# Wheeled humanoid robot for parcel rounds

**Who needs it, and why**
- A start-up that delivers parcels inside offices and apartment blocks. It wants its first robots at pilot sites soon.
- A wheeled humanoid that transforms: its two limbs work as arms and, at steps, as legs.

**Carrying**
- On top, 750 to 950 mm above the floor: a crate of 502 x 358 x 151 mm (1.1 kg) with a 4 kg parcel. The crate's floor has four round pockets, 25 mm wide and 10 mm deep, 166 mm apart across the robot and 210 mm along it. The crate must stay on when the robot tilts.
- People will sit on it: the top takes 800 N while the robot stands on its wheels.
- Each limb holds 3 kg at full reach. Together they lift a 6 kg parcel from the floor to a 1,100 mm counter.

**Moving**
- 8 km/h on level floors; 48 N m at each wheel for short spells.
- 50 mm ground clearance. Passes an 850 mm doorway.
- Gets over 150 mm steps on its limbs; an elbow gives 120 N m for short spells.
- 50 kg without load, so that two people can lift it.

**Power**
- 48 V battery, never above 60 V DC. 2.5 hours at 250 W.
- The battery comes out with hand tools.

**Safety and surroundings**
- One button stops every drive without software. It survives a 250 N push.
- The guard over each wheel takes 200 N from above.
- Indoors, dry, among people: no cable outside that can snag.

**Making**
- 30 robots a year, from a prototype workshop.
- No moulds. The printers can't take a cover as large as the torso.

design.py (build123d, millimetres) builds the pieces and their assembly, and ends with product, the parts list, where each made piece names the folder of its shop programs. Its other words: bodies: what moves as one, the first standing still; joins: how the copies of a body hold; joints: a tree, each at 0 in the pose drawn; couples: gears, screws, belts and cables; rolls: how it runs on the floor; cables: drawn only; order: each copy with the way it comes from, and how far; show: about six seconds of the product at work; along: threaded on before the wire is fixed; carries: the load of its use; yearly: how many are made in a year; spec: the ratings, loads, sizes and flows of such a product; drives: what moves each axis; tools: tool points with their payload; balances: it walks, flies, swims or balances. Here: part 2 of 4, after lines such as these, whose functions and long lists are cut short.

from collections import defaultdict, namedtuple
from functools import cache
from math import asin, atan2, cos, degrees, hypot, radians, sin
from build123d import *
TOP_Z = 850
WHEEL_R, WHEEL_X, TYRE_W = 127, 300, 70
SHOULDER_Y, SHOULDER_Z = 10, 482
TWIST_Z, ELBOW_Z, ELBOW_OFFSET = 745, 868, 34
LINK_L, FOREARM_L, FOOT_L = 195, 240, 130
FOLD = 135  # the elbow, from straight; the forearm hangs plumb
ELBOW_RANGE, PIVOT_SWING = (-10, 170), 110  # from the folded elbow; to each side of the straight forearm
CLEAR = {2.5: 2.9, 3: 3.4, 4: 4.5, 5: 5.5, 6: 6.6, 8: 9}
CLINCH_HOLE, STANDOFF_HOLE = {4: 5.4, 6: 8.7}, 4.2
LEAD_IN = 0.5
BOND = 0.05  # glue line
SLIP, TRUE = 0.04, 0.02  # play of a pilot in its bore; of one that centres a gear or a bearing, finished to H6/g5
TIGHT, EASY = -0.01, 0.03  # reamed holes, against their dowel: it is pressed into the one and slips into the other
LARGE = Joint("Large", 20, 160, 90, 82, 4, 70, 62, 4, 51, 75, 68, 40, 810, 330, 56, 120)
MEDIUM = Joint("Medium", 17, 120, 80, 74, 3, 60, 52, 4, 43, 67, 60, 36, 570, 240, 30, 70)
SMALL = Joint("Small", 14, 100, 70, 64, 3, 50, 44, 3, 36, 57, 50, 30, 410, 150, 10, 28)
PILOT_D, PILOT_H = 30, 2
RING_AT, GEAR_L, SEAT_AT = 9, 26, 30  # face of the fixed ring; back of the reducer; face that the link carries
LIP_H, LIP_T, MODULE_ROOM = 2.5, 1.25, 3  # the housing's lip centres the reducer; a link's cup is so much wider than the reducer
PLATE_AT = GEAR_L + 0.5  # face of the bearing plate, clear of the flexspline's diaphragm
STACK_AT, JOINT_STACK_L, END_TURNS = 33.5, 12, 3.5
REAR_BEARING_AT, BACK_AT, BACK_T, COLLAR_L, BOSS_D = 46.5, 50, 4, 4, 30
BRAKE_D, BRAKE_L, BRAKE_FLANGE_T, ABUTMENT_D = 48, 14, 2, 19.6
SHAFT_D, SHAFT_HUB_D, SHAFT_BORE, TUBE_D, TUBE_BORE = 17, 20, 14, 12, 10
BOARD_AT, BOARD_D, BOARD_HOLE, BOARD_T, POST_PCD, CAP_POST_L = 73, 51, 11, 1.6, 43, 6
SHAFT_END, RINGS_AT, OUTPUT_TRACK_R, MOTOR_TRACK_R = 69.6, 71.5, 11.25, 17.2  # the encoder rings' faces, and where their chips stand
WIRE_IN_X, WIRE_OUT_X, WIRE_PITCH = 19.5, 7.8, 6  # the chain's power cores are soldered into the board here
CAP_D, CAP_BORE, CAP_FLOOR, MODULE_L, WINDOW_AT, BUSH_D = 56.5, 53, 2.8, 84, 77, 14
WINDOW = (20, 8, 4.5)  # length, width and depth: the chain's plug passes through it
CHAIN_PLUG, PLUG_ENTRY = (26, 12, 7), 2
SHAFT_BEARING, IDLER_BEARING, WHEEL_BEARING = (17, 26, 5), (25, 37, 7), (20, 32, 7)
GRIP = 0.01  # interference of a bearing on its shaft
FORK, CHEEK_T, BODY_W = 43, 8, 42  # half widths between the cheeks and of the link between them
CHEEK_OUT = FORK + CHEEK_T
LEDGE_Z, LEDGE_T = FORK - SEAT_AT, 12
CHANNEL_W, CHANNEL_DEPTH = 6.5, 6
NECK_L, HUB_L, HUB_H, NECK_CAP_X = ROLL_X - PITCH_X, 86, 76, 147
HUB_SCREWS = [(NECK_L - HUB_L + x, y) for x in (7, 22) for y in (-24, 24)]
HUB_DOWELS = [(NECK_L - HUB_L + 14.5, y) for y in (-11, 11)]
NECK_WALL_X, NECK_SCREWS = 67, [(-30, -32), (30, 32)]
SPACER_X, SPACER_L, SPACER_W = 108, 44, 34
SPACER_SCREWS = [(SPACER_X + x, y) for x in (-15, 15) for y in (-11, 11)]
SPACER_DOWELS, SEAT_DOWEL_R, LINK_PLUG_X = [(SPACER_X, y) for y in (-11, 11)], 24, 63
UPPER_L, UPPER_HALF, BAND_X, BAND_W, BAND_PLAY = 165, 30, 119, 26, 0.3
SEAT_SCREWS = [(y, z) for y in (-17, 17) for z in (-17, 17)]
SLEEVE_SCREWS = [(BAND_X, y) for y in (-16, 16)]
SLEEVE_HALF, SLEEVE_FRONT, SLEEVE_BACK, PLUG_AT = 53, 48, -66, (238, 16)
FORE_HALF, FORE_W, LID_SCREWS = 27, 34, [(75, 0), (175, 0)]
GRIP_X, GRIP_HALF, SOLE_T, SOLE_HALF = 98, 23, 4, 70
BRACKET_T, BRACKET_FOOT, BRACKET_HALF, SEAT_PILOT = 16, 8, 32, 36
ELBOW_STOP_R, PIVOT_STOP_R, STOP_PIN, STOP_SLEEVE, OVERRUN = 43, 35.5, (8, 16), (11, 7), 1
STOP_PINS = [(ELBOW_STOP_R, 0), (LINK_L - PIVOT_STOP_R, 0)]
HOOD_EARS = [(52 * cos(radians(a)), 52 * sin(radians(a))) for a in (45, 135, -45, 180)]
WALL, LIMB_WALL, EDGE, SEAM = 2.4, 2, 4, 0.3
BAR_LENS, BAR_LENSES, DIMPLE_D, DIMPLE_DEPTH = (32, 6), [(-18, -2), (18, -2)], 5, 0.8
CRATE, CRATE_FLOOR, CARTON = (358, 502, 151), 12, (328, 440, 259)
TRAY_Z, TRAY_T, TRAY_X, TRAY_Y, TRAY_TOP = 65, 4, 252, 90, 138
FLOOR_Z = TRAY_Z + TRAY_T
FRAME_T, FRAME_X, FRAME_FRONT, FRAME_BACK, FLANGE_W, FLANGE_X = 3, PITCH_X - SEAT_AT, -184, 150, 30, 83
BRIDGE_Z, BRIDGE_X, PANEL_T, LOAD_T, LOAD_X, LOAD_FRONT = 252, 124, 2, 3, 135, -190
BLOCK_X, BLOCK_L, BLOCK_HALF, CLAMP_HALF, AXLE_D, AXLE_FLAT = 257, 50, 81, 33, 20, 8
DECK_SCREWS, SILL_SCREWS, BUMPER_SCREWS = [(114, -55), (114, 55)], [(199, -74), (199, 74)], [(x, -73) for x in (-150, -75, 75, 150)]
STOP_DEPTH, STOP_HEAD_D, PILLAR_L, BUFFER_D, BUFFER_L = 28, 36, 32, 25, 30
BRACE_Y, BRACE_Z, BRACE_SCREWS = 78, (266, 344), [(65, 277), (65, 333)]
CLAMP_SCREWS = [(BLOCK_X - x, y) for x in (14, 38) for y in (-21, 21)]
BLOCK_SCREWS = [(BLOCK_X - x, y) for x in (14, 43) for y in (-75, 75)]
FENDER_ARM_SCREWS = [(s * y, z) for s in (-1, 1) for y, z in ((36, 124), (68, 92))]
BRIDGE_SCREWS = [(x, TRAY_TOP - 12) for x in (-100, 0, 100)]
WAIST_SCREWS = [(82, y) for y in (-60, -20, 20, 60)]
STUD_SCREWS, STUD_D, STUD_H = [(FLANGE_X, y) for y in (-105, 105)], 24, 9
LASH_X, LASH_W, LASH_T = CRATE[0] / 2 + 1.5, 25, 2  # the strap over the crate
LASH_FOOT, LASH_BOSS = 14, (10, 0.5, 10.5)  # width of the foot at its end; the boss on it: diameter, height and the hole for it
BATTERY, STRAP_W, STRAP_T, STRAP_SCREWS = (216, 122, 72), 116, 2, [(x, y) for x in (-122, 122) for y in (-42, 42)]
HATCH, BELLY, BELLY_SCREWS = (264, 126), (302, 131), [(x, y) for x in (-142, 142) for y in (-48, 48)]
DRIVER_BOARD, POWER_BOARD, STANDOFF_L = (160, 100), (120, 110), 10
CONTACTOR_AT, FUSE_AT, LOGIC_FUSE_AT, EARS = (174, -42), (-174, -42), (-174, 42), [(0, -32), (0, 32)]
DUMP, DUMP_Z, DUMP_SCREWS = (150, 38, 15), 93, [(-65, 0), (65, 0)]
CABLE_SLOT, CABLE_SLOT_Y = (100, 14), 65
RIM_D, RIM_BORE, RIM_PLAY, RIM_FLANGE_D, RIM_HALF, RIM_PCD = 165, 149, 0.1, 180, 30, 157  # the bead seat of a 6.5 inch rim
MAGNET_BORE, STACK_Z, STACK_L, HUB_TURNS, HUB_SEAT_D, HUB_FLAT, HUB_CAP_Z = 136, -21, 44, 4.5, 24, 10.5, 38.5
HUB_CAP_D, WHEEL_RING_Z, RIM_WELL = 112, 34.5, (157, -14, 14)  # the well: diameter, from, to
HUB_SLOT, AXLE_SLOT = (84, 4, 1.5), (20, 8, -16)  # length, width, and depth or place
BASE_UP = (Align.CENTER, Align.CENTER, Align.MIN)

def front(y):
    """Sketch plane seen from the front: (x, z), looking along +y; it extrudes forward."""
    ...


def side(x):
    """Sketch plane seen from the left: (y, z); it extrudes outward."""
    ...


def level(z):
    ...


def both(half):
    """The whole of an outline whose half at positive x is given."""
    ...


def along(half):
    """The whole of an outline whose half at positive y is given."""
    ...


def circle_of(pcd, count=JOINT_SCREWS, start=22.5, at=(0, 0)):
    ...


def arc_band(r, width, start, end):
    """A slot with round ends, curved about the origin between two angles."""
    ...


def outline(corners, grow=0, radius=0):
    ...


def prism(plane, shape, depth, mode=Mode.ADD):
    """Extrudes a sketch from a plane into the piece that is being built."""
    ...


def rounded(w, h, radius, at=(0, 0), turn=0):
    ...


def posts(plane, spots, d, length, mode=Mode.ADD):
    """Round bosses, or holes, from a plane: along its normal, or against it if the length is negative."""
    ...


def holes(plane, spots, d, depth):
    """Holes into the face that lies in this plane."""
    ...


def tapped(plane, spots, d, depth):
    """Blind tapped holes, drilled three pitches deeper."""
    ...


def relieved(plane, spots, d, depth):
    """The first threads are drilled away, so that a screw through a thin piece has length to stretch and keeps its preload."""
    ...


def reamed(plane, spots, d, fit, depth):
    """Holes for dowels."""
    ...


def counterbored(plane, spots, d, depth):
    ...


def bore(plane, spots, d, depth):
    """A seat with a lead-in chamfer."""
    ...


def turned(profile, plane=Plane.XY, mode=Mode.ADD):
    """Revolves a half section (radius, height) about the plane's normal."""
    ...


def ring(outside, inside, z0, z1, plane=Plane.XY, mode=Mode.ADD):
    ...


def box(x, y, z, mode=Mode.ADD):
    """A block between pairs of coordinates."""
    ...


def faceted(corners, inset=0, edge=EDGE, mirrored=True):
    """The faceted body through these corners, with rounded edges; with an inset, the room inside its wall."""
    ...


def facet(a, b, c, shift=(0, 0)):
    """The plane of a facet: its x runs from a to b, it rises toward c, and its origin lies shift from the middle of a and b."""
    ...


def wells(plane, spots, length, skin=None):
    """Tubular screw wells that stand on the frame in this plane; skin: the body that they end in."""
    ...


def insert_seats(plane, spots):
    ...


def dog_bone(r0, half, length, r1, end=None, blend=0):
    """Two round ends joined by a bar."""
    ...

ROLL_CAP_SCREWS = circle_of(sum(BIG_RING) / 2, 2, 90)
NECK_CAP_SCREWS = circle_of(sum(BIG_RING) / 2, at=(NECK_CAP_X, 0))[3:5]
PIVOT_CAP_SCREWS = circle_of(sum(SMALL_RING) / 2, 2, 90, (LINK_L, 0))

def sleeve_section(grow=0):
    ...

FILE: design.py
def make_upper_arm_sleeve():
    """It slides down over the twist joint; its skirts carry the pads beside the roll joint."""
    top = TWIST_Z - SHOULDER_Z - 1
    flank = lambda s, y: Plane((0, s * y, 0), x_dir=(1, 0, 0), z_dir=(0, s, 0))
    with BuildPart() as sleeve:
        prism(side(-30), sleeve_section(), top + 30)
        chamfer(sleeve.faces().sort_by(Axis.X)[-1].outer_wire().edges(), 2)
        prism(side(-31), sleeve_section(-LIMB_WALL), top + 27, Mode.SUBTRACT)
        posts(side(top - 5), [(0, 0)], 84, 10, Mode.SUBTRACT)
        for z in ((BODY_W - 0.5, 70), (-BODY_W + 0.5, -70)):
            box((-40, 58), (-60, 60), z, Mode.SUBTRACT)
        box((-40, 58), (-42, 42), (-70, 70), Mode.SUBTRACT)
        prism(level(-70), rounded(200, 2 * SLEEVE_HALF - 4.2, 60, (SLEEVE_HALF - 102, 0)), 140, Mode.SUBTRACT)
        for s in (-1, 1):
            prism(flank(s, SLEEVE_HALF - 1), rounded(56, 54, 6, (-1, s * 14)), 7)
            for z in (1, 27):
                prism(flank(s, SLEEVE_HALF + 4.5), rounded(25, 21, 2, (-3, s * z)), 3, Mode.SUBTRACT)
            prism(flank(s, SLEEVE_HALF - 0.8), rounded(22, 50, 3, (243, s * 19)), 3, Mode.SUBTRACT)
            ring(46, 42, -0.7, 1, flank(s, SLEEVE_HALF).shift_origin((161, s * SLEEVE_HALF, -10)), Mode.SUBTRACT)
            for k in (-1, 0, 1):
                prism(flank(s, SLEEVE_HALF + 2), rounded(26 - 8 * abs(k), 3.5, 3.5, (161 + 4 * k, s * (10 + 7 * k)), -30 * s), -5, Mode.SUBTRACT)
            box((60, 211), (s * 30, s * 31.2), (SLEEVE_FRONT - 0.7, 50), Mode.SUBTRACT)
        box((211, 212.2), (-31.2, 31.2), (SLEEVE_FRONT - 0.7, 50), Mode.SUBTRACT)
        holes(level(SLEEVE_FRONT), [PLUG_AT], 22.5, 4)
        for face, skin in ((level(BODY_W), SLEEVE_FRONT), (underside(-BODY_W), -SLEEVE_BACK)):
            wells(face, SLEEVE_SCREWS, skin - BODY_W - 1)
    return sleeve.part


def make_arm_band():
    """It covers the sleeve's screws."""
    with BuildPart() as band:
        prism(side(BAND_X - BAND_W / 2), sleeve_section(1.8), BAND_W)
        prism(side(BAND_X - BAND_W / 2), sleeve_section(BAND_PLAY), BAND_W, Mode.SUBTRACT)
    return band.part


def make_sleeve_plug():
    with BuildPart() as lens:
        turned([(0, -2), (11, -2), (11, BOND), (13, BOND), (13, 1.5), (11, 3), (0, 3)])
    return lens.part


NECK_Y = TWIST_Z - ELBOW_Z  # the twist flange, below the elbow axis
HOOD_SLOPE = facet((-34, 57, 0), (-78, 26, 0), (-78, 26, 1))


@cache
def hood(inset=0):
    """The elbow block, seen along its axis: X is backward and Y is up."""
    with BuildPart() as block:
        posts(level(-BODY_W + inset), [(0, 0)], 121 - 2 * inset, 2 * (BODY_W - inset))
        nose = ((-78, -42), (-78, 26), (-34, 57), (-12, 58), (-12, -42))
        add(faceted((*[(x, y, s * 50) for x, y in nose for s in (-1, 1)], *[(x, y, s * 58) for x, y in ((-70, -42), (-70, 22), (-30, 50), (-12, 50), (-12, -42)) for s in (-1, 1)]), inset, 2, False))
        for s in (-1, 1):
            posts(level(s * (BODY_W - inset)), [(0, 0)], 127 + 2 * inset, s * 30, Mode.SUBTRACT)
            prism(level(s * (BODY_W - inset)), outline([(-20, -50), (-20, 0), (-75, 40), (-50, 70), (0, 70), (0, -50)], inset), s * 30, Mode.SUBTRACT)
        neck = outline(along([(-ELBOW_OFFSET - 42, 22), (-ELBOW_OFFSET - 32, 38), (4, 38)]), -inset, 3)
        prism(Plane.XZ.offset(30), neck, -NECK_Y - 31 + 2 * inset)
    return block.part


def hood_half(s):
    with BuildPart() as half:
        add(hood())
        add(hood(LIMB_WALL), mode=Mode.SUBTRACT)
        posts(level(-50), [(0, 0)], 121 - 2 * LIMB_WALL, 100, Mode.SUBTRACT)
        ears = [(x, y) for x, y in HOOD_EARS if x * s > 0]
        for x, y in ears:
            reach = 12 if s > 0 else 29 if abs(y) < 1 else 18
            prism(level(LEDGE_Z), rounded(reach, 10, 2, (x * (47.5 + reach / 2) / 52, y * (47.5 + reach / 2) / 52), degrees(atan2(y, x))), 4)
        holes(level(LEDGE_Z + 4), ears, CLEAR[3], 4)
        if s < 0:
            prism(HOOD_SLOPE.offset(-1), rounded(26, 26, 3), 2.5)
            prism(HOOD_SLOPE.offset(-0.5), rounded(18, 18, 1.5), 3, Mode.SUBTRACT)
            for face, spots in ((HOOD_SLOPE, [(-6, 30)]), (side(-78).rotated((0, 0, 180)), [(33, 42)]), (side(-ELBOW_OFFSET - 42).rotated((0, 0, 180)), [(92, 14)])):
                holes(face, along(spots), DIMPLE_D, DIMPLE_DEPTH)
            for face, y in ((level(38), -62), (underside(-38), 62)):
                prism(face, rounded(16, 16, 2, (-52, y)), -DIMPLE_DEPTH, Mode.SUBTRACT)
        box((s * SEAM / 2, s * 100), (-130, 70), (-70, 70), Mode.INTERSECT)
    return half.part


def make_elbow_hood():
    return hood_half(-1)


def make_elbow_back():
    return hood_half(1)


def forearm_lid(outer):
    """The outer lid has the bosses, the inner one the screw heads."""
    height = BODY_W - FORE_W - 1
    with BuildPart() as lid:
        prism(side(30), outline(both([(FORE_HALF, FORE_W), (FORE_HALF, FORE_W + 2), (FORE_HALF - 5, FORE_W + height)])), FOREARM_L - 55)
        box((50, FOREARM_L - 45), (-FORE_HALF + 6, FORE_HALF - 6), (FORE_W, FORE_W + height - LIMB_WALL), Mode.SUBTRACT)
        posts(level(0), [(0, 0)], 88 + 1, 50, Mode.SUBTRACT)
        posts(level(0), [(FOREARM_L, 0)], 78 + 1, 50, Mode.SUBTRACT)
        if outer:
            posts(level(2), LID_SCREWS, 10, FORE_W + height - 3)
            insert_seats(level(2), LID_SCREWS)
        else:
            wells(level(2), LID_SCREWS, FORE_W + height - 3)
    return lid.part


def make_outer_forearm_lid():
    return forearm_lid(True)


def make_inner_forearm_lid():
    return forearm_lid(False)


def make_foot_cover():
    """The keyhole plate over the wrist screws."""
    with BuildSketch() as keyhole:
        Circle(33)
        add(outline(along([(20, 13), (108, 31), (117, 25)])))
    with BuildPart() as cover:
        prism(level(CHEEK_OUT + BOND), keyhole.sketch, 4)
        chamfer(cover.faces().sort_by(Axis.Z)[-1].edges(), 1.5)
        prism(level(CHEEK_OUT), offset(keyhole.sketch, -6, mode=Mode.PRIVATE), 2, Mode.SUBTRACT)
    return cover.part


def make_wheel_cover():
    face = RIM_HALF + 3 + BOND
    with BuildPart() as cover:
        turned([(22, face), (44, face), (44, 36.5), (78, 35.5), (84, face), (103, face), (103, WHEEL_RING_Z), (95, WHEEL_RING_Z), (95, 35.5), (84, 37.5), (HUB_CAP_D / 2 + 1, HUB_CAP_Z), (22, HUB_CAP_Z)])
    return cover.part


def make_wheel_ring():
    with BuildPart() as trim:
        turned([(95.3, 0), (101, 0), (101, 1), (100, 1.8), (95.3, 1.8)])
    return trim.part


# ---------------------------------------------------------------- the load
def make_crate():
    """Of the pockets between the ribs of its floor, only the four that take the load studs are drawn"""
    w, l, h = CRATE
    posts_y, posts_x = (-218, -70, 75, 218), (-146, -50, 50, 146)
    with BuildPart() as crate:
        prism(Plane.XY, rounded(w - 10, l - 10, 24), h)
        prism(level(CRATE_FLOOR), rounded(w - 16, l - 16, 21), h, Mode.SUBTRACT)
        posts(Plane.XY, pair(STUD_SCREWS), STUD_D + 1, STUD_H + 1, Mode.SUBTRACT)
        box((-w, w), (-l, l), (51, 100), Mode.SUBTRACT)
        box((-w, w), (posts_y[1], posts_y[2]), (106, h - 6), Mode.SUBTRACT)
        with BuildSketch() as rib:
            add(rounded(w, l, 29))
            add(rounded(w - 16, l - 16, 21), mode=Mode.SUBTRACT)
        for z in (0, 46, 100, h - 6):
            prism(level(z), rib.sketch, 6)
        for s in (-1, 1):
            for y in posts_y:
                box((s * (w / 2 - 8), s * (w / 2 - 5)), (y - 9, y + 9), (1, h - 1))
                box((s * (w / 2 - 6), s * (w / 2 - 0.5)), (y - 2, y + 2), (1, h - 1))
            for x in posts_x:
                box((x - 9, x + 9), (s * (l / 2 - 8), s * (l / 2 - 5)), (1, h - 1))
                box((x - 2, x + 2), (s * (l / 2 - 6), s * (l / 2 - 0.5)), (1, h - 1))
    return crate.part


def make_carton():
    with BuildPart() as carton:
        Box(*CARTON, align=BASE_UP)
        box((-0.75, 0.75), (-CARTON[1], CARTON[1]), (CARTON[2] - 2, CARTON[2]), Mode.SUBTRACT)
    return carton.part


def make_crate_strap():
    """It lies over crate and parcel. Its feet slide forward under the load plate's ears, astride the slots, until their bosses catch in the holes there. Its buckle isn't drawn"""
    edge, top, rim, ear = CARTON[0] / 2, TOP_Z + CRATE_FLOOR + CARTON[2], TOP_Z + CRATE[2], TOP_Z - LOAD_T
    x, far, end = LASH_X, LASH_X + LASH_T, ear - 5
    with BuildPart() as strap:
        prism(front(LASH_W / 2), outline(both([(edge, top), (x, rim), (x, end), (far, end), (far, rim), (edge + LASH_T, top + LASH_T)])), LASH_W)
        for s in (-1, 1):
            middle = s * (x + LASH_T / 2)
            box((middle - LASH_FOOT / 2, middle + LASH_FOOT / 2), (-LASH_W / 2, LASH_W / 2), (end, ear))
        posts(level(ear), pair([(x + LASH_T / 2, 0)]), *LASH_BOSS[:2])
    return strap.part


# ---------------------------------------------------------------- joint modules. The output face is z = 0; the cable window looks along +x
BACK_Z, BRAKE_END = -BACK_AT - BACK_T, -BACK_AT - BACK_T - BRAKE_L
COLLAR_END, LIP_Z, STACK_END = BACK_Z - COLLAR_L, LIP_H - GEAR_L, -STACK_AT - JOINT_STACK_L
WASHER_Z = -REAR_BEARING_AT - SHAFT_BEARING[2] - 0.6
POSTS = [circle_of(POST_PCD, 1, angle)[0] for angle in (55, 180, 305)]  # uneven, so that brake, board and cap fit one way only
LEAD_WAY, BRAKE_LEAD = circle_of(POST_PCD - 1, 1, 120), circle_of(POST_PCD, 1, 240)[0]
OUTPUT_DOWEL_PCD, OUTPUT_DOWEL_ANGLE = 41, 45


def output_dowel(x=0, turn=0):
    """It clocks a link to the reducer's output."""
    return circle_of(OUTPUT_DOWEL_PCD, 1, OUTPUT_DOWEL_ANGLE + turn, (x, 0))


def module_dowel(j, x=0, turn=0):
    """It clocks a module in its link, opposite the cable window."""
    return circle_of(j.mount_pcd, 1, 180 + turn, (x, 0))


def module_screws(j):
    """They keep reducer and housing together off the link."""
    return circle_of(j.mount_pcd, 2, 90)


def joint_housing(j):
    """Its lip centres the reducer and its collar the brake and the cap; a ring-shaped recess clears the stator's rear end turns."""
    r, seat, lip, rim, collar = j.stator / 2 + BOND, SHAFT_BEARING[1] / 2, (j.flange + TRUE) / 2, j.flange / 2 + LIP_T, (CAP_BORE - TRUE) / 2
    with BuildPart() as housing:
        turned([(r + 1 + LEAD_IN, -GEAR_L), (lip, -GEAR_L), (lip, LIP_Z - 0.3), (lip + 0.3, LIP_Z), (rim, LIP_Z), (rim, -SEAT_AT), (j.body / 2, -SEAT_AT), (j.body / 2, BACK_Z + LEAD_IN), (j.body / 2 - LEAD_IN, BACK_Z),
                (collar, BACK_Z), (collar, COLLAR_END + LEAD_IN), (collar - LEAD_IN, COLLAR_END), (BRAKE_D / 2 + BOND + LEAD_IN, COLLAR_END), (BRAKE_D / 2 + BOND, COLLAR_END + LEAD_IN), (BRAKE_D / 2 + BOND, BACK_Z),
                (seat - 2, BACK_Z), (seat - 2, WASHER_Z), (seat, WASHER_Z), (seat, -REAR_BEARING_AT - LEAD_IN), (seat + LEAD_IN, -REAR_BEARING_AT), (BOSS_D / 2, -REAR_BEARING_AT), (BOSS_D / 2, -BACK_AT),
                (r - 1, -BACK_AT), (r - 1, STACK_END), (r, STACK_END), (r, -GEAR_L - 3), (r + 1, -GEAR_L - 3), (r + 1, -GEAR_L - LEAD_IN)])
        holes(level(-GEAR_L), circle_of(j.mount_pcd), CLEAR[j.mount_screw], SEAT_AT - GEAR_L)
        holes(level(-GEAR_L), module_screws(j), 3, SEAT_AT - GEAR_L)
        reamed(level(-GEAR_L), module_dowel(j), 3, TIGHT, SEAT_AT - GEAR_L)
        holes(level(-BACK_AT), POSTS, 2.5, BACK_T)
        holes(level(-BACK_AT), LEAD_WAY, 4.5, BACK_T)
    return housing.part


def make_large_housing():
    return joint_housing(LARGE)


def make_medium_housing():
    return joint_housing(MEDIUM)


def make_small_housing():
    return joint_housing(SMALL)


def bearing_plate(j):
    """It is bonded onto a shoulder in the mouth of the housing with medium retaining compound, so that the flexspline's diaphragm flexes freely above it.
    The front bearing is bonded into it and takes the wave generator's thrust both ways."""
    r, seat, back = j.stator / 2 + BOND + 1 - TRUE / 2, SHAFT_BEARING[1] / 2, -GEAR_L - 3
    with BuildPart() as plate:
        turned([(seat + LEAD_IN, back), (r - LEAD_IN, back), (r, back + LEAD_IN), (r, -PLATE_AT), (16, -PLATE_AT), (16, back + 7), (seat - 2, back + 7), (seat - 2, back + 5), (seat, back + 5), (seat, back + LEAD_IN)])
    return plate.part


def make_large_bearing_plate():
    return bearing_plate(LARGE)


def make_medium_bearing_plate():
    return bearing_plate(MEDIUM)


def make_small_bearing_plate():
    return bearing_plate(SMALL)


def make_rotor_shaft():
    journal, hub, nose, tail = (SHAFT_D + GRIP) / 2, SHAFT_HUB_D / 2, -5.5, -SHAFT_END
    with BuildPart() as shaft:
        turned([(SHAFT_BORE / 2, nose), (journal - LEAD_IN, nose), (journal, nose - LEAD_IN), (journal, -GEAR_L - 3), (hub - LEAD_IN, -GEAR_L - 3), (hub, -GEAR_L - 3 - LEAD_IN), (hub, -45), (hub + 1, -45), (hub + 1, -46),
                (hub - 0.5, -46), (hub - 0.5, -REAR_BEARING_AT), (journal, -REAR_BEARING_AT), (journal, tail + LEAD_IN), (journal - LEAD_IN, tail), (SHAFT_BORE / 2, tail)])
    return shaft.part


def make_cable_tube():
    """It turns with the output, guards the cable from the rotor and carries the output encoder's ring."""
    with BuildPart() as tube:
        ring(TUBE_D, TUBE_BORE, -RINGS_AT, PILOT_H)
    return tube.part


def make_module_cap():
    """Three screws draw it onto the housing's collar and shoulder; the idler bearing of a fork is bonded onto its spigot, so that no press force passes through the module."""
    r, spigot, end, floor = CAP_D / 2, (IDLER_BEARING[0] - SLIP) / 2, -2 * FORK - IDLER_BEARING[2], CAP_FLOOR - MODULE_L
    with BuildPart() as cap:
        turned([(CAP_BORE / 2 + 0.3, BACK_Z), (r, BACK_Z), (r, -MODULE_L + 1), (r - 1, -MODULE_L), (14, -MODULE_L), (14, -2 * FORK), (spigot, -2 * FORK), (spigot, end + LEAD_IN), (spigot - LEAD_IN, end),
                (10, end), (10, floor), (CAP_BORE / 2, floor), (CAP_BORE / 2, BACK_Z - 0.3)])
        prism(side(r), rounded(*WINDOW[:2], WINDOW[1], (0, -WINDOW_AT)), -WINDOW[2], Mode.SUBTRACT)
        holes(level(floor), POSTS, CLEAR[2.5], CAP_FLOOR)
    return cap.part


def make_joint_driver():
    with BuildPart() as board:
        Cylinder(BOARD_D / 2, BOARD_T, align=BASE_UP)
        holes(level(BOARD_T), [(0, 0)], BOARD_HOLE, BOARD_T)
        holes(level(BOARD_T), [(x, -y) for x, y in POSTS], 2.7, BOARD_T)
        holes(level(BOARD_T), along([(x, WIRE_PITCH / 2) for x in (WIRE_IN_X, WIRE_OUT_X)]), 2.15, BOARD_T)
    return board.part


def flexspline(j):
    """The fixed part of the reducer: the crossed roller bearing's outer ring and the flexible hat."""
    with BuildPart() as fixed:
        turned([(j.flange / 2, -RING_AT), (j.flange / 2, -GEAR_L), (j.cup / 2 - 0.6, -GEAR_L), (j.cup / 2 - 0.6, -5), (j.cup / 2, -5), (j.cup / 2, -GEAR_L + 1), (j.output / 2 + 1, -GEAR_L + 1),
                (j.output / 2 + 1, -20), (j.output / 2 + 2.5, -18), (j.output / 2 + 1, -16), (j.output / 2 + 1, -RING_AT)])
        holes(level(-RING_AT), circle_of(j.mount_pcd), CLEAR[j.mount_screw], GEAR_L)
        holes(level(-RING_AT), module_screws(j), CLEAR[3], GEAR_L)
    return fixed.part


def circular_spline(j):
    """The output of the reducer: the rigid gear, its flange, and the crossed roller bearing's inner ring with the rollers."""
    race = j.output / 2 + 0.95
    with BuildPart() as output:
        turned([(TUBE_D / 2 + BOND, PILOT_H), (PILOT_D / 2 - LEAD_IN, PILOT_H), (PILOT_D / 2, PILOT_H - LEAD_IN), (PILOT_D / 2, 0), (j.output / 2, 0), (j.output / 2, -RING_AT), (race, -RING_AT),
                (race, -16.05), (race + 1.5, -18), (race, -19.95), (race, -GEAR_L + 2), (j.cup / 2 + 0.2, -GEAR_L + 2), (j.cup / 2 + 0.2, -4), (TUBE_D / 2 + BOND, -4)])
        holes(level(0), circle_of(j.output_pcd), j.output_screw, 11)
        reamed(level(0), output_dowel(), 5, TIGHT, 3.5)
    return output.part


def wave_generator(j):
    """It is pressed on until its hub clamps the front bearing's inner ring."""
    with BuildPart() as cam:
        ring(j.cup - 1.6, SHAFT_D - 0.02, -12.5, -5.5)
        ring(23, SHAFT_D - 0.02, -20, -12.5)
        ring(ABUTMENT_D, SHAFT_D - 0.02, -GEAR_L - 3 + SHAFT_BEARING[2], -20)
    return cam.part


def stator(j):
    """Twelve teeth with their coils."""
    with BuildPart() as wound:
        ring(j.stator, j.rotor + 1, STACK_END, -STACK_AT)
        ring(j.stator - 4, j.rotor + 3, STACK_END - END_TURNS, END_TURNS - STACK_AT)
        with Locations((0, 0, STACK_END + JOINT_STACK_L / 2)), PolarLocations((j.rotor + j.stator - 6) / 4, 12):
            Box((j.stator - j.rotor - 5) / 2, 1.5, JOINT_STACK_L + 3 * END_TURNS, mode=Mode.SUBTRACT)
    return wound.part


def rotor(j):
    with BuildPart() as magnets:
        ring(j.rotor, SHAFT_HUB_D + 2 * BOND, -45, -STACK_AT - 0.5)
    return magnets.part


def make_brake():
    with BuildPart() as brake:
        ring(BRAKE_D, 21, BRAKE_END, BACK_Z)
        ring(35.6, 20, BACK_Z - 4.7, BACK_Z - 2.3, mode=Mode.SUBTRACT)
        holes(level(BACK_Z - BRAKE_FLANGE_T), POSTS, 6, BRAKE_L)
        holes(level(BACK_Z), POSTS, CLEAR[2.5], BRAKE_FLANGE_T)
        holes(level(BACK_Z), LEAD_WAY, 4.5, BRAKE_L)
        posts(level(BRAKE_END), [BRAKE_LEAD], 10, 4, Mode.SUBTRACT)
    return brake.part


def make_brake_disc():
    """The hub is pressed on up to the rear bearing; the friction disc floats on its spline, which isn't drawn"""
    with BuildPart() as disc:
        ring(ABUTMENT_D, SHAFT_D - 0.02, BACK_Z - 8, -REAR_BEARING_AT - SHAFT_BEARING[2])
        ring(35, SHAFT_D - 0.02, BACK_Z - 4.5, BACK_Z - 2.5)
    return disc.part


def make_motor_ring():
    """One track of 2 mm poles on a steel carrier. The fields of such fine poles die away before they reach the other ring's chip."""
    with BuildPart() as magnet:
        ring(20, SHAFT_D + 2 * BOND, -SHAFT_END, BRAKE_END + 3)
        ring(2 * MOTOR_TRACK_R + 3, SHAFT_D + 2 * BOND, -SHAFT_END, BRAKE_END - 0.4)
        ring(2 * MOTOR_TRACK_R + 3, 2 * MOTOR_TRACK_R - 3, -RINGS_AT, -SHAFT_END)
    return magnet.part


def make_output_ring():
    """Two nonius tracks of 1.28 mm poles on a steel carrier give the joint's absolute angle."""
    with BuildPart() as magnet:
        ring(29, TUBE_D + 2 * BOND, -RINGS_AT, -SHAFT_END - 0.4)
    return magnet.part


def make_wave_washer():
    """Four waves, 0.9 high when free and 0.6 when fitted: it preloads the rotor's floating rear bearing with about 25 N."""
    section = lambda k: Rot(0, 0, 22.5 * k) * Plane.XZ * Pos(12, 0.15 + 0.6 * (k % 4 > 1)) * Rectangle(5, 0.3, mode=Mode.PRIVATE)
    strips = [(section(k), section(k + 1)) for k in range(16)]
    with BuildPart() as washer:
        for ends in strips:
            loft(ends, ruled=True)
        ring(25.6, 21.5, 0, 0.9, mode=Mode.INTERSECT)
    return washer.part


def make_tube_guide():
    """A plain bearing in the rotor shaft's tail; it centres the free end of the cable tube and keeps the reducer's grease from the board."""
    with BuildPart() as bush:
        ring(SHAFT_BORE - SLIP, TUBE_D + 0.1, -SHAFT_END, 5 - SHAFT_END)
    return bush.part


POST_L = BOARD_AT + BACK_Z - BRAKE_FLANGE_T


def hex_spacer(d, flats, length, stud, tapped_l):
    """Male and female."""
    with BuildPart() as post:
        with BuildSketch():
            RegularPolygon(flats / 2, 6, major_radius=False, rotation=30)
        extrude(amount=length)
        posts(Plane.XY, [(0, 0)], d, -stud)
        holes(level(length), [(0, 0)], d, tapped_l)
    return post.part


SPACERS = {"Board post": (2.5, 4, POST_L, 6, 7), "Cap post": (2.5, 4, CAP_POST_L, 6, 5.2), "Buffer pillar": (6, 10, PILLAR_L, 10, 15)}


def make_chain_plug():
    """A mated pair between two modules' leads, drawn as one body"""
    length, width, height = CHAIN_PLUG
    with BuildPart() as plug:
        prism(side(-length / 2), rounded(width, height, 2), length)
        for x in (length / 2, PLUG_ENTRY - length / 2):
            holes(side(x), [(0, 0)], 5.2, PLUG_ENTRY)
    return plug.part


# ---------------------------------------------------------------- limb links under their covers
def underside(z):
    """A face that looks along -Z; sketches on it are (x, -y)."""
    return Plane((0, 0, z), x_dir=(1, 0, 0), z_dir=(0, 0, -1))


def output_face(j, x):
    """A driven cheek sits on the reducer's pilot and is screwed to its flange."""
    bore(underside(FORK), [(x, 0)], PILOT_D + SLIP, CHEEK_T)
    counterbored(level(CHEEK_OUT), circle_of(j.output_pcd, at=(x, 0)), j.output_screw, CHEEK_T)
    reamed(level(CHEEK_OUT), output_dowel(x), 5, EASY, CHEEK_T)


def idler_seat(x):
    """A plain bore: the bearing goes in after the cheek is screwed down, and is bonded where the module's length puts it."""
    bore(level(CHEEK_OUT), [(x, 0)], IDLER_BEARING[1] + SLIP, CHEEK_T)


def cable_channel(x0, x1):
    prism(level(CHEEK_OUT), rounded(x1 - x0, CHANNEL_W, CHANNEL_W, ((x0 + x1) / 2, 0)), -CHANNEL_DEPTH, Mode.SUBTRACT)


def module_seat(j, x, turn=0, below=None):
    """A cup in a link: the module drops in from +Z onto a ledge with its screws. below: the outline of the room under the ledge, if it isn't round."""
    holes(level(BODY_W), [(x, 0)], j.flange + MODULE_ROOM, BODY_W - LEDGE_Z)
    bore(level(LEDGE_Z), [(x, 0)], j.body + SLIP, LEDGE_T)
    holes(level(LEDGE_Z), circle_of(j.mount_pcd, at=(x, 0)), j.mount_screw, LEDGE_T)
    reamed(level(LEDGE_Z), module_dowel(j, x, turn), 3, EASY, LEDGE_T)
    if below:
        prism(level(-BODY_W), below, BODY_W + LEDGE_Z - LEDGE_T, Mode.SUBTRACT)
    else:
        holes(underside(-BODY_W), [(x, 0)], j.flange + MODULE_ROOM, BODY_W + LEDGE_Z - LEDGE_T)


HUB_FLOOR, HUB_HEAD_D, HUB_HEAD_L = 7, 110, 30
ELBOW_TURN, WRIST_TURN = 225, 180  # where the cable windows of these modules look


def make_shoulder_hub():
    """A tube on the pitch joint's output; the shoulder's two cheeks are dowelled and screwed to its square end, outside the recess."""
    with BuildPart() as hub:
        Cylinder(HUB_H / 2 - 0.25, HUB_L, align=BASE_UP)
        posts(level(HUB_L), [(0, 0)], HUB_HEAD_D, -HUB_HEAD_L)
        box((-FORK, FORK), (-HUB_H / 2, HUB_H / 2), (0, HUB_L), Mode.INTERSECT)
        holes(level(HUB_L), [(0, 0)], 70.5, HUB_L - HUB_FLOOR)
        bore(underside(0), [(0, 0)], PILOT_D + SLIP, HUB_FLOOR)
        holes(level(HUB_FLOOR), circle_of(LARGE.output_pcd), CLEAR[4], HUB_FLOOR)
        holes(side(FORK), [(y, NECK_L - x) for x, y in HUB_SCREWS], 5, 2 * FORK)
        for face in (side(FORK), side(3 - FORK)):
            relieved(face, [(y, NECK_L - x) for x, y in HUB_SCREWS], 5, 3)
        reamed(side(FORK), [(y, NECK_L - x) for x, y in HUB_DOWELS], 8, TIGHT, 2 * FORK)
        reamed(level(HUB_FLOOR), output_dowel(), 5, EASY, HUB_FLOOR)
        tapped(level(HUB_L), NECK_SCREWS, 4, 8)
    return hub.part


def shoulder_cheek(driven):
    with BuildPart() as cheek:
        prism(level(FORK), dog_bone(40, 32, 100, 10, NECK_L - HUB_L + 30, 12), CHEEK_T)
        prism(level(FORK), rounded(44, 38, 10, (72, 0)), CHEEK_T, Mode.SUBTRACT)
        counterbored(level(CHEEK_OUT), HUB_SCREWS, 5, CHEEK_T)
        reamed(level(CHEEK_OUT), HUB_DOWELS, 8, EASY, CHEEK_T)
        holes(level(CHEEK_OUT), ROLL_CAP_SCREWS + NECK_CAP_SCREWS, 3, CHEEK_T)
        if driven:
            output_face(LARGE, 0)
            cable_channel(8, 58)
        else:
            idler_seat(0)
    return cheek.part


def make_driven_shoulder_cheek():
    return shoulder_cheek(True)


def make_idler_shoulder_cheek():
    return shoulder_cheek(False)


def make_upper_arm():
    """An H-section beam on the roll joint's cup; the twist joint's seat stands on its top."""
    with BuildPart() as arm:
        prism(level(-BODY_W), dog_bone(48.5, UPPER_HALF, UPPER_L - 20, 10, UPPER_L, 12), 2 * BODY_W)
        module_seat(LARGE, 0)
        for face in (level(BODY_W), underside(-BODY_W)):
            for x0, x1 in ((51, BAND_X - 5), (BAND_X + 5, UPPER_L - 11)):
                prism(face, rounded(x1 - x0, 2 * UPPER_HALF - 5, 9, ((x0 + x1) / 2, 0)), 1.5 - BODY_W, Mode.SUBTRACT)
            tapped(face, SLEEVE_SCREWS, 4, 12)
        box((40, 60), (-9, 9), (-BODY_W, -24), Mode.SUBTRACT)
        bore(side(UPPER_L), [(0, 0)], SEAT_PILOT + SLIP, 2.5)
        holes(side(UPPER_L), SEAT_SCREWS, 5, 15)
        reamed(side(UPPER_L), [(0, -SEAT_DOWEL_R)], 5, TIGHT, 15)
    return arm.part


SEAT_FOOT = SHOULDER_Z + UPPER_L - TWIST_Z


def make_twist_seat():
    r = (MEDIUM.body + SLIP) / 2
    with BuildPart() as seat:
        turned([(r + LEAD_IN, -SEAT_AT), (41, -SEAT_AT), (41.5, -SEAT_AT - LEAD_IN), (41.5, -SEAT_AT - 16), (r + 3, -SEAT_AT - 16), (r + 3, SEAT_FOOT), (SEAT_PILOT / 2, SEAT_FOOT), (SEAT_PILOT / 2, SEAT_FOOT - 1.5),
                (SEAT_PILOT / 2 - LEAD_IN, SEAT_FOOT - 2), (14.5, SEAT_FOOT - 2), (14.5, SEAT_FOOT + 6), (r, SEAT_FOOT + 6), (r, -SEAT_AT - LEAD_IN)])
        tapped(level(-SEAT_AT), circle_of(MEDIUM.mount_pcd), 3, 11)
        reamed(level(-SEAT_AT), module_dowel(MEDIUM), 3, EASY, 10)
        holes(level(SEAT_FOOT + 6), SEAT_SCREWS, CLEAR[5], 6)
        reamed(level(SEAT_FOOT + 6), [(SEAT_DOWEL_R, 0)], 5, EASY, 6)
        holes(side(r + 3), [(0, -WINDOW_AT)], BUSH_D, 6)
    return seat.part


BRACKET_PLANE = Plane((-ELBOW_OFFSET, NECK_Y, 0), x_dir=(1, 0, 0), z_dir=(0, 1, 0))
BRACKET_SCREWS, BRACKET_TURN = [(x, y) for x, y in circle_of(MEDIUM.output_pcd, start=0) if abs(y) > 1], 22.5


BRACKET_SLOT_Y, SHELF_Z, LUG_Z, LUG_ARC = NECK_Y + BRACKET_FOOT + 26, CHAIN_PLUG[2] / 2 + BOND, 2 - FORK, 28


def elbow_lugs():
    """Two sectors of the bracket's ring; the stop pin's sleeve swings between their faces."""
    past = OVERRUN + degrees(asin(STOP_SLEEVE[0] / 2 / ELBOW_STOP_R))
    low, high = (90 - FOLD + end for end in ELBOW_RANGE)
    with BuildSketch() as lugs:
        for start in (low - past - LUG_ARC, high + past):
            Polygon((0, 0), *(circle_of(120, 1, angle)[0] for angle in (start, start + LUG_ARC)), align=None)
        Circle(48, mode=Mode.INTERSECT)
        Circle(LARGE.body / 2 + 1, mode=Mode.SUBTRACT)
    return lugs.sketch


def make_elbow_bracket():
    """A ring for the elbow's module on a foot that the twist joint turns. It carries the elbow's stop lugs, and a shelf for the chain plug."""
    x0, x1 = -ELBOW_OFFSET - BRACKET_HALF, -ELBOW_OFFSET + BRACKET_HALF
    with BuildSketch() as web:
        Circle(48)
        with Locations(*HOOD_EARS):
            Circle(5.5)
        Polygon((x0, NECK_Y), (x1, NECK_Y), (x1, -20), (-40, -10), (x0, -60), align=None)
        fillet([v for v in web.vertices() if abs(hypot(v.X, v.Y) - 48) < 0.01], 6)
    slot = rounded(50, 22, 22, (-ELBOW_OFFSET, BRACKET_SLOT_Y), 90)
    with BuildPart() as bracket:
        prism(level(LEDGE_Z), web.sketch, -BRACKET_T)
        prism(level(SHELF_Z), slot, -BRACKET_T, Mode.SUBTRACT)
        prism(level(SHELF_Z + 3), slot, BRACKET_T, Mode.SUBTRACT)
        holes(level(LEDGE_Z), [(-ELBOW_OFFSET, BRACKET_SLOT_Y - 14)], 22, BRACKET_T)
        prism(level(LUG_Z), elbow_lugs(), LEDGE_Z - BRACKET_T - LUG_Z)
        box((x0, x1), (NECK_Y, NECK_Y + BRACKET_FOOT), (-BRACKET_HALF, BRACKET_HALF))
        bore(level(LEDGE_Z), [(0, 0)], LARGE.body + SLIP, BRACKET_T)
        tapped(level(LEDGE_Z), circle_of(LARGE.mount_pcd), 4, 11)
        reamed(level(LEDGE_Z), module_dowel(LARGE, 0, ELBOW_TURN), 3, EASY, BRACKET_T)
        reamed(BRACKET_PLANE.offset(BRACKET_FOOT), output_dowel(0, BRACKET_TURN), 5, EASY, BRACKET_FOOT)
        tapped(level(LEDGE_Z), HOOD_EARS, 3, 8)
        bore(Plane(BRACKET_PLANE.origin, x_dir=(1, 0, 0), z_dir=(0, -1, 0)), [(0, 0)], PILOT_D + SLIP, PILOT_H + 0.5)
        posts(BRACKET_PLANE, [(0, 0)], 14, BRACKET_FOOT + 8, Mode.SUBTRACT)
        posts(BRACKET_PLANE, BRACKET_SCREWS, CLEAR[4], BRACKET_FOOT, Mode.SUBTRACT)
    return bracket.part


def link_cheek(driven):
    with BuildPart() as cheek:
        prism(level(FORK), dog_bone(40, 19, LINK_L, 34, blend=12), CHEEK_T)
        counterbored(level(CHEEK_OUT), SPACER_SCREWS, 4, CHEEK_T)
        reamed(level(CHEEK_OUT), SPACER_DOWELS, 5, EASY, CHEEK_T)
        holes(level(CHEEK_OUT), ROLL_CAP_SCREWS + PIVOT_CAP_SCREWS, 3, CHEEK_T)
        if driven:
            output_face(LARGE, 0)
            output_face(MEDIUM, LINK_L)
            cable_channel(8, LINK_L - 8)
            prism(level(FORK), rounded(CHAIN_PLUG[0] + 20, 16, 16, (LINK_PLUG_X, 0)), CHEEK_T, Mode.SUBTRACT)
        else:
            idler_seat(0)
            idler_seat(LINK_L)
            reamed(level(CHEEK_OUT), STOP_PINS, STOP_PIN[0], TIGHT, CHEEK_T)
            for x0, x1 in ((STOP_PINS[0][0] + 12, SPACER_X - 26), (SPACER_X + 24, STOP_PINS[1][0] - 11)):
                prism(level(FORK), rounded(x1 - x0, 20, 8, ((x0 + x1) / 2, 0)), CHEEK_T, Mode.SUBTRACT)
    return cheek.part


def make_driven_link_cheek():
    return link_cheek(True)


def make_idler_link_cheek():
    return link_cheek(False)

def make_stop_sleeve():
    """It softens the blow when a stop pin meets its lug."""
    with BuildPart() as sleeve:
        ring(STOP_SLEEVE[0], STOP_PIN[0] + 2 * BOND, 0, STOP_SLEEVE[1])
    return sleeve.part


def make_link_spacer():
    with BuildPart() as spacer:
        box((SPACER_X - SPACER_L / 2, SPACER_X + SPACER_L / 2), (-SPACER_W / 2, SPACER_W / 2), (-FORK, FORK))
        prism(front(SPACER_W / 2), rounded(SPACER_L - 9, 2 * FORK - 30, 9, (SPACER_X, 0)), SPACER_W, Mode.SUBTRACT)
        for face in (level(FORK), underside(-FORK)):
            tapped(face, SPACER_SCREWS, 4, 10)
            reamed(face, SPACER_DOWELS, 5, TIGHT, FORK)
    return spacer.part


FORE_POCKET = FORE_HALF - 2.5  # half width


def make_forearm():
    """Cups for the pivot and wrist modules, joined by an H-section beam. The stop pin runs in a track under the pivot's ledge, which ends in two lugs."""
    track = MEDIUM.flange + MODULE_ROOM - 2 * PIVOT_STOP_R
    end = 180 - PIVOT_SWING - OVERRUN + degrees((track - STOP_SLEEVE[0]) / 2 / PIVOT_STOP_R)
    with BuildSketch() as below:
        Circle(MEDIUM.body / 2 + 0.5)
        add(arc_band(PIVOT_STOP_R, track, end, 360 - end))
        add(arc_band(PIVOT_STOP_R, track, -24, 24))
    with BuildSketch() as pocket:
        Rectangle(FOREARM_L, 2 * FORE_POCKET, align=(Align.MIN, Align.CENTER))
        for x, r in ((0, 46), (FOREARM_L, 41)):
            with Locations((x, 0)):
                Circle(r, mode=Mode.SUBTRACT)
        fillet([v for v in pocket.vertices() if abs(v.Y) > 1], 7.5)
    with BuildPart() as arm:
        prism(level(-FORE_W), dog_bone(44, FORE_HALF, FOREARM_L, 39, blend=9), 2 * FORE_W)
        for j, x, d, turn, room in ((MEDIUM, 0, 88, 0, below.sketch), (SMALL, FOREARM_L, 78, WRIST_TURN, None)):
            posts(level(-BODY_W), [(x, 0)], d, 2 * BODY_W)
            module_seat(j, x, turn, room)
        for face in (level(FORE_W), underside(-FORE_W)):
            prism(face, pocket.sketch, 2 - FORE_W, Mode.SUBTRACT)
        for x in (44, FOREARM_L - 39):
            box((x - 10, x + 10), (-9, 9), (-BODY_W, -24), Mode.SUBTRACT)
        holes(level(2), LID_SCREWS, CLEAR[4], 4)
        for x in (104, 146):
            prism(level(2), rounded(36, 32, 12, (x, 0)), -4, Mode.SUBTRACT)
    return arm.part


def foot_cheek(driven):
    """A flared plate with a broad sole."""
    sole = FOOT_L - SOLE_T
    with BuildSketch() as plate:
        Circle(37)
        Polygon(*along([(10, 19), (56, 22), (100, SOLE_HALF), (sole, SOLE_HALF)]), align=None)
        fillet([v for v in plate.vertices() if v.X < 60 and v.Y], 8)
        for s in (-1, 1):
            add(outline([(75, s * 33), (101, s * 33), (101, s * 61)], 0, 3.2), mode=Mode.SUBTRACT)
    with BuildSketch() as bar:
        Polygon(*along([(GRIP_X - 15, 12), (sole - 22, 24), (sole - 22, SOLE_HALF), (sole, SOLE_HALF)]), align=None)
        fillet([v for v in bar.vertices() if abs(v.Y) < 30], 8)
    with BuildPart() as cheek:
        prism(level(FORK), plate.sketch, CHEEK_T)
        prism(level(FORK), bar.sketch, GRIP_HALF - FORK)
        for s in (-1, 1):
            prism(level(GRIP_HALF), rounded(42, 15, 7, (sole - 11, s * 45), 90), FORK - GRIP_HALF, Mode.SUBTRACT)
        bore(underside(GRIP_HALF), [(GRIP_X, 0)], 14 + SLIP, 3.5)
        counterbored(level(CHEEK_OUT), [(GRIP_X, 0)], 6, CHEEK_OUT - GRIP_HALF)
        output_face(SMALL, 0) if driven else idler_seat(0)
    return cheek.part


def make_driven_foot_cheek():
    return foot_cheek(True)


def make_idler_foot_cheek():
    return foot_cheek(False)


def make_grip_bar():
    """The ribbed tie between the foot's plates. It holds no load: the two hands clamp a parcel between their rubber soles."""
    end = GRIP_HALF + 3
    with BuildPart() as bar:
        turned(along([(0, end), (6.5, end), (7, end - LEAD_IN), (7, GRIP_HALF), (13, GRIP_HALF), (13, 14), (16, 14), (18, 12), (18, 6), (15, 6), (15, 3), (18, 3)]))
        for face in (level(end), underside(-end)):
            tapped(face, [(0, 0)], 6, 18)
    return bar.part


def make_sole():
    with BuildPart() as sole:
        prism(Plane.XY, rounded(2 * SOLE_HALF, CHEEK_OUT - GRIP_HALF, 3), SOLE_T)
    return sole.part


# ---------------------------------------------------------------- hub motors
def make_tyre():
    """It is levered over the rim, and its rib drops into the well."""
    with BuildSketch() as section:
        Polygon(*along([(RIM_D / 2, RIM_HALF), (RIM_FLANGE_D / 2 + 0.3, RIM_HALF), (104, RIM_HALF + 2.5), (108, TYRE_W / 2), (WHEEL_R - 4, TYRE_W / 2), (WHEEL_R, 8)]), align=None)
        fillet([v for v in section.vertices() if abs(v.X - WHEEL_R + 4) < 0.01], 13)
        with Locations(*[(WHEEL_R, z) for z in (-13, 13)]):
            Rectangle(7, 3, mode=Mode.SUBTRACT)
    with BuildPart() as tyre:
        revolve(Plane.XZ * section.sketch, Axis.Z)
        ring(RIM_D + 1, *RIM_WELL)
    return tyre.part


RIM_SCREWS = circle_of(RIM_PCD, 6, 0)


def make_rim():
    r, seat, wall = RIM_BORE / 2, WHEEL_BEARING[1] / 2, RIM_HALF - 1
    with BuildPart() as rim:
        turned([(0, HUB_CAP_Z - 0.2), (21, HUB_CAP_Z - 0.2), (21, RIM_HALF + 3), (RIM_FLANGE_D / 2 - 1, RIM_HALF + 3), (RIM_FLANGE_D / 2, RIM_HALF + 2), (RIM_FLANGE_D / 2, RIM_HALF), (RIM_D / 2, RIM_HALF),
                (RIM_D / 2, -RIM_HALF + 1), (RIM_D / 2 - 1, -RIM_HALF), (r + LEAD_IN, -RIM_HALF), (r, -RIM_HALF + LEAD_IN), (r, STACK_Z + STACK_L), (r - 2, STACK_Z + STACK_L), (r - 2, wall),
                (seat + LEAD_IN, wall), (seat, wall + LEAD_IN), (seat, wall + 7), (seat - 2, wall + 7), (seat - 2, wall + 7.8), (0, wall + 7.8)])
        ring(RIM_D + 1, *RIM_WELL, mode=Mode.SUBTRACT)
        tapped(underside(-RIM_HALF), RIM_SCREWS, 4, 10)
        relieved(underside(-RIM_HALF), RIM_SCREWS, 4, 2)
    return rim.part


def make_side_cover():
    """It closes the motor on liquid sealant, carries the inner bearing and the seal, and is the tyre's inner flange."""
    r, seat, z = (RIM_BORE - RIM_PLAY) / 2, WHEEL_BEARING[1] / 2, -RIM_HALF
    with BuildPart() as cover:
        turned([(14, z - 12), (21, z - 12), (22, z - 11), (22, z - 3), (RIM_FLANGE_D / 2 - 1, z - 3), (RIM_FLANGE_D / 2, z - 2), (RIM_FLANGE_D / 2, z), (r, z), (r, z + 2.5), (r - LEAD_IN, z + 3), (r - 3, z + 3), (r - 3, z),
                (seat + LEAD_IN, z), (seat, z - LEAD_IN), (seat, z - 7), (14, z - 7)])
        holes(level(z), RIM_SCREWS, CLEAR[4], 3)
    return cover.part


AXLE_END = BLOCK_X - BLOCK_L - WHEEL_X


def make_axle():
    """Flats hold it in its clamp and the stator on it; the leads leave through its bore and are potted there."""
    r, seat, tip = (AXLE_D + GRIP) / 2, HUB_SEAT_D / 2, RIM_HALF + 6
    with BuildPart() as axle:
        turned([(0, tip), (r - LEAD_IN, tip), (r, tip - LEAD_IN), (r, tip - 7), (seat - LEAD_IN, tip - 7), (seat, tip - 7.5), (seat, 2), (14, 2), (14, -2), (seat, -2), (seat, -RIM_HALF), (r, -RIM_HALF), (r, -RIM_HALF - 12),
                (AXLE_D / 2 - 0.02, -RIM_HALF - 12), (AXLE_D / 2 - 0.02, AXLE_END + 1), (AXLE_D / 2 - 1, AXLE_END), (5, AXLE_END), (5, -4), (0, -4)])
        box((-15, 15), (AXLE_FLAT, 15), (AXLE_END, AXLE_END + BLOCK_L), Mode.SUBTRACT)
        box((-15, 15), (HUB_FLAT, 15), (2, tip), Mode.SUBTRACT)
        prism(front(15), rounded(*AXLE_SLOT[:2], AXLE_SLOT[1], (0, AXLE_SLOT[2]), 90), 13, Mode.SUBTRACT)
    return axle.part


def make_hub_stator():
    """27 wound teeth on a pressed carrier."""
    top = STACK_Z + STACK_L
    with BuildPart() as wound:
        ring(MAGNET_BORE - 1.2, 90, STACK_Z, top)
        ring(MAGNET_BORE - 8, 100, STACK_Z - HUB_TURNS, top + HUB_TURNS)
        with Locations((0, 0, STACK_Z + STACK_L / 2)), PolarLocations(60, 27):
            Box(24, 3, STACK_L + 12, mode=Mode.SUBTRACT)
        ring(92, 30, 8, 11)
        ring(36, HUB_SEAT_D - 0.03, 2, 26)
        box((-6, 6), (HUB_FLAT, 13), (2, 26))
        holes(level(11), circle_of(63, 6), 18, 3)
    return wound.part


def make_magnet_ring():
    with BuildPart() as magnets:
        ring(RIM_BORE - 2 * BOND, MAGNET_BORE, STACK_Z, STACK_Z + STACK_L)
        with Locations((0, 0, STACK_Z + STACK_L / 2)), PolarLocations(MAGNET_BORE / 2, 30):
            Box(6, 1.5, STACK_L, mode=Mode.SUBTRACT)
    return magnets.part


def make_hall_board():
    with BuildPart() as board:
        revolve(Plane.XZ * outline([(50, 0), (64, 0), (64, -BOARD_T), (50, -BOARD_T)]), Axis.Z, 60)
    return board.part


def make_shaft_seal():
    with BuildPart() as seal:
        ring(28.2, AXLE_D + GRIP, 0, 4)
        ring(26, 22, 1.5, 4, mode=Mode.SUBTRACT)
    return seal.part


def make_hub_cap():
    r = HUB_CAP_D / 2
    with BuildPart() as cap:
        turned([(0, 0), (r, 0), (r, 2), (r - 1, 3), (r - 6, 3), (r - 7, 4), (0, 4)])
        prism(level(4), rounded(*HUB_SLOT[:2], HUB_SLOT[1]), -HUB_SLOT[2], Mode.SUBTRACT)
    return cap.part


def make_axle_block():
    """An arch that leads the wheel's load to the tray's side walls."""
    top = WHEEL_R + AXLE_FLAT - 1
    with BuildPart() as block:
        prism(side(BLOCK_X), outline(both([(BLOCK_HALF, FLOOR_Z), (BLOCK_HALF, 92), (40, top)])), -BLOCK_L)
        holes(side(BLOCK_X), [(0, WHEEL_R)], AXLE_D, BLOCK_L)
        prism(side(BLOCK_X), rounded(120, 35, 9, (0, 90.5)), -BLOCK_L, Mode.SUBTRACT)
        tapped(level(top), CLAMP_SCREWS, 8, 16)
        tapped(underside(FLOOR_Z), BLOCK_SCREWS, 6, 14)
        relieved(underside(FLOOR_Z), BLOCK_SCREWS, 6, 2.5)
        tapped(side(BLOCK_X), FENDER_ARM_SCREWS, 5, 10)
    return block.part


CLAMP_T = 10


def make_axle_clamp():
    """It bridges the axle's flat and stays clear of the block; its screws are tightened crosswise to 12 N m."""
    with BuildPart() as clamp:
        prism(level(WHEEL_R + AXLE_FLAT), rounded(BLOCK_L - 1, 2 * CLAMP_HALF, 4, (BLOCK_X - BLOCK_L / 2 - 1, 0)), CLAMP_T)
        holes(level(WHEEL_R + AXLE_FLAT + CLAMP_T), CLAMP_SCREWS, CLEAR[8], CLAMP_T)
    return clamp.part


# ---------------------------------------------------------------- frame
def folded(path, t):
    """The section of a sheet whose middle follows this path, bent square with the shop's radius."""
    radius = t + (t >= 3)
    ways = [(Vector(b) - Vector(a)).normalized() for a, b in zip(path, path[1:])]
    lefts = [Vector(-w.Y, w.X) * t / 2 for w in ways]
    mitres = [lefts[0], *(a + b for a, b in zip(lefts, lefts[1:])), lefts[-1]]
    with BuildSketch() as section:
        Polygon(*[Vector(p) + m for p, m in zip(path, mitres)], *[Vector(p) - m for p, m in zip(path[::-1], mitres[::-1])], align=None)
        for p, m, a, b in zip(path[1:], mitres[1:], ways, ways[1:]):
            turn = 1 if a.cross(b).Z > 0 else -1
            fillet(section.vertices().sort_by_distance(Vector(p) + m * turn)[0], radius)
            fillet(section.vertices().sort_by_distance(Vector(p) - m * turn)[0], radius + t)
    return section.sketch


def pair(spots):
    """These places and their mirror images in x."""
    return [(s * x, y) for s in (-1, 1) for x, y in spots]


def corners_of(size, margin=5):
    return [(x * (size[0] / 2 - margin), y * (size[1] / 2 - margin)) for x in (-1, 1) for y in (-1, 1)]


def shifted(spots, by):
    return [(x + by[0], y + by[1]) for x, y in spots]


def make_base_tray():
    y, z = TRAY_Y - TRAY_T / 2, TRAY_Z + TRAY_T / 2
    with BuildPart() as tray:
        prism(side(-TRAY_X), folded([(-y, TRAY_TOP), (-y, z), (y, z), (y, TRAY_TOP)], TRAY_T), 2 * TRAY_X)
        prism(front(TRAY_Y), outline(both([(TRAY_X, TRAY_Z), (TRAY_X, 100), (BRIDGE_X, TRAY_TOP)])), 2 * TRAY_Y, Mode.INTERSECT)
        floor = level(FLOOR_Z)
        holes(floor, pair(BLOCK_SCREWS), CLEAR[6], TRAY_T)
        holes(floor, pair(SILL_SCREWS), CLEAR[4], TRAY_T)
        prism(floor, rounded(*HATCH, 6), -TRAY_T, Mode.SUBTRACT)
        holes(floor, BELLY_SCREWS, CLINCH_HOLE[6], TRAY_T)
        holes(floor, shifted(EARS, CONTACTOR_AT) + shifted(EARS, FUSE_AT) + shifted(EARS, LOGIC_FUSE_AT) + along(BUMPER_SCREWS), 4, TRAY_T)
        posts(front(TRAY_Y), shifted(DUMP_SCREWS, (0, DUMP_Z)), CLEAR[4], TRAY_T, Mode.SUBTRACT)
        holes(front(-TRAY_Y), BRIDGE_SCREWS, CLEAR[6], 2 * TRAY_Y)
    return tray.part


def make_belly_plate():
    """It carries the pack and the wheel driver, which draw out with it while the robot lies on its buffers."""
    with BuildPart() as plate:
        prism(level(TRAY_Z), rounded(*BELLY, 8), -TRAY_T)
        holes(level(TRAY_Z), BELLY_SCREWS, CLEAR[6], TRAY_T)
        holes(level(TRAY_Z), STRAP_SCREWS, 4, TRAY_T)
    return plate.part


BRIDGE_HALF = TRAY_Y - TRAY_T


def make_waist_bridge():
    """It closes the tray to a box, and carries the torso and the power board."""
    y, z = BRIDGE_HALF - FRAME_T / 2, BRIDGE_Z - FRAME_T / 2
    with BuildPart() as bridge:
        prism(side(-BRIDGE_X), folded([(-y, TRAY_TOP - 24), (-y, z), (y, z), (y, TRAY_TOP - 24)], FRAME_T), 2 * BRIDGE_X)
        holes(front(-BRIDGE_HALF), BRIDGE_SCREWS, CLINCH_HOLE[6], 2 * BRIDGE_HALF)
        for s in (-1, 1):
            prism(front(BRIDGE_HALF), outline([(s * 14, 226), (s * 100, 226), (s * 100, 144), (s * 70, 144)], 0, 8), 2 * BRIDGE_HALF, Mode.SUBTRACT)
        prism(level(BRIDGE_Z), rounded(*CABLE_SLOT, CABLE_SLOT[1], (0, CABLE_SLOT_Y)), -FRAME_T, Mode.SUBTRACT)
        prism(level(BRIDGE_Z), rounded(90, 100, 12, (0, -10)), -FRAME_T, Mode.SUBTRACT)
        prism(front(BRIDGE_HALF), outline(both([(48, 144), (4, 206)]), 0, 3), 2 * BRIDGE_HALF, Mode.SUBTRACT)
        top = level(BRIDGE_Z)
        holes(top, pair(WAIST_SCREWS), CLINCH_HOLE[6], FRAME_T)
        holes(top, pair(DECK_SCREWS), CLINCH_HOLE[4], FRAME_T)
        holes(top, corners_of(POWER_BOARD), STANDOFF_HOLE, FRAME_T)
    return bridge.part


def make_slot_grommet():
    """Its barb snaps under the sheet, and leaves it free to grow with heat."""
    length, width = CABLE_SLOT
    with BuildPart() as grommet:
        prism(Plane.XY, rounded(length + 5, width + 5, width + 5), 1.5)
        prism(Plane.XY, rounded(length - 0.5, width - 0.1, width), -FRAME_T - 0.1)
        extrude(underside(-FRAME_T - 0.1) * rounded(length + 0.5, width + 0.9, width + 0.9), amount=2, taper=22)
        prism(level(2), rounded(length - 3, width - 2.6, width), -FRAME_T - 5, Mode.SUBTRACT)
    return grommet.part


def make_waist_brace():
    """A shear wall between the side frames: it keeps the waist from swaying sideways."""
    x, y = FRAME_X - FRAME_T - PANEL_T / 2, BRACE_Y - PANEL_T / 2
    with BuildPart() as brace:
        prism(level(BRACE_Z[0]), folded(both([(x, BRACE_Y - 22), (x, y)]), PANEL_T), BRACE_Z[1] - BRACE_Z[0])
        holes(side(FRAME_X), BRACE_SCREWS, CLINCH_HOLE[4], 2 * FRAME_X)
    return brace.part


PAD, PAD_T, PAD_SQUEEZE, PAD_X = (56, 76), 5, 1.5, 78
STRAP_Z = TRAY_Z + BATTERY[2] + PAD_T - PAD_SQUEEZE


def make_battery_pad():
    """The strap squeezes two of these onto the pack, by 30%, between the wheel driver's standoffs."""
    with BuildPart() as pad:
        prism(Plane.XY, rounded(*PAD, 5), PAD_T)
    return pad.part


def make_battery_strap():
    """It holds the pack down and carries the wheel driver."""
    x, top, foot = BATTERY[0] / 2 + 1 + STRAP_T / 2, STRAP_Z + STRAP_T / 2, TRAY_Z + STRAP_T / 2
    with BuildPart() as strap:
        prism(front(STRAP_W / 2), folded(both([(x + 20, foot), (x, foot), (x, top)]), STRAP_T), STRAP_W)
        holes(level(TRAY_Z + STRAP_T), STRAP_SCREWS, CLEAR[4], STRAP_T)
        holes(level(STRAP_Z + STRAP_T), corners_of(DRIVER_BOARD), STANDOFF_HOLE, STRAP_T)
        prism(side(-x - 2), rounded(76, 40, 8, (0, 105)), 2 * x + 4, Mode.SUBTRACT)
    return strap.part
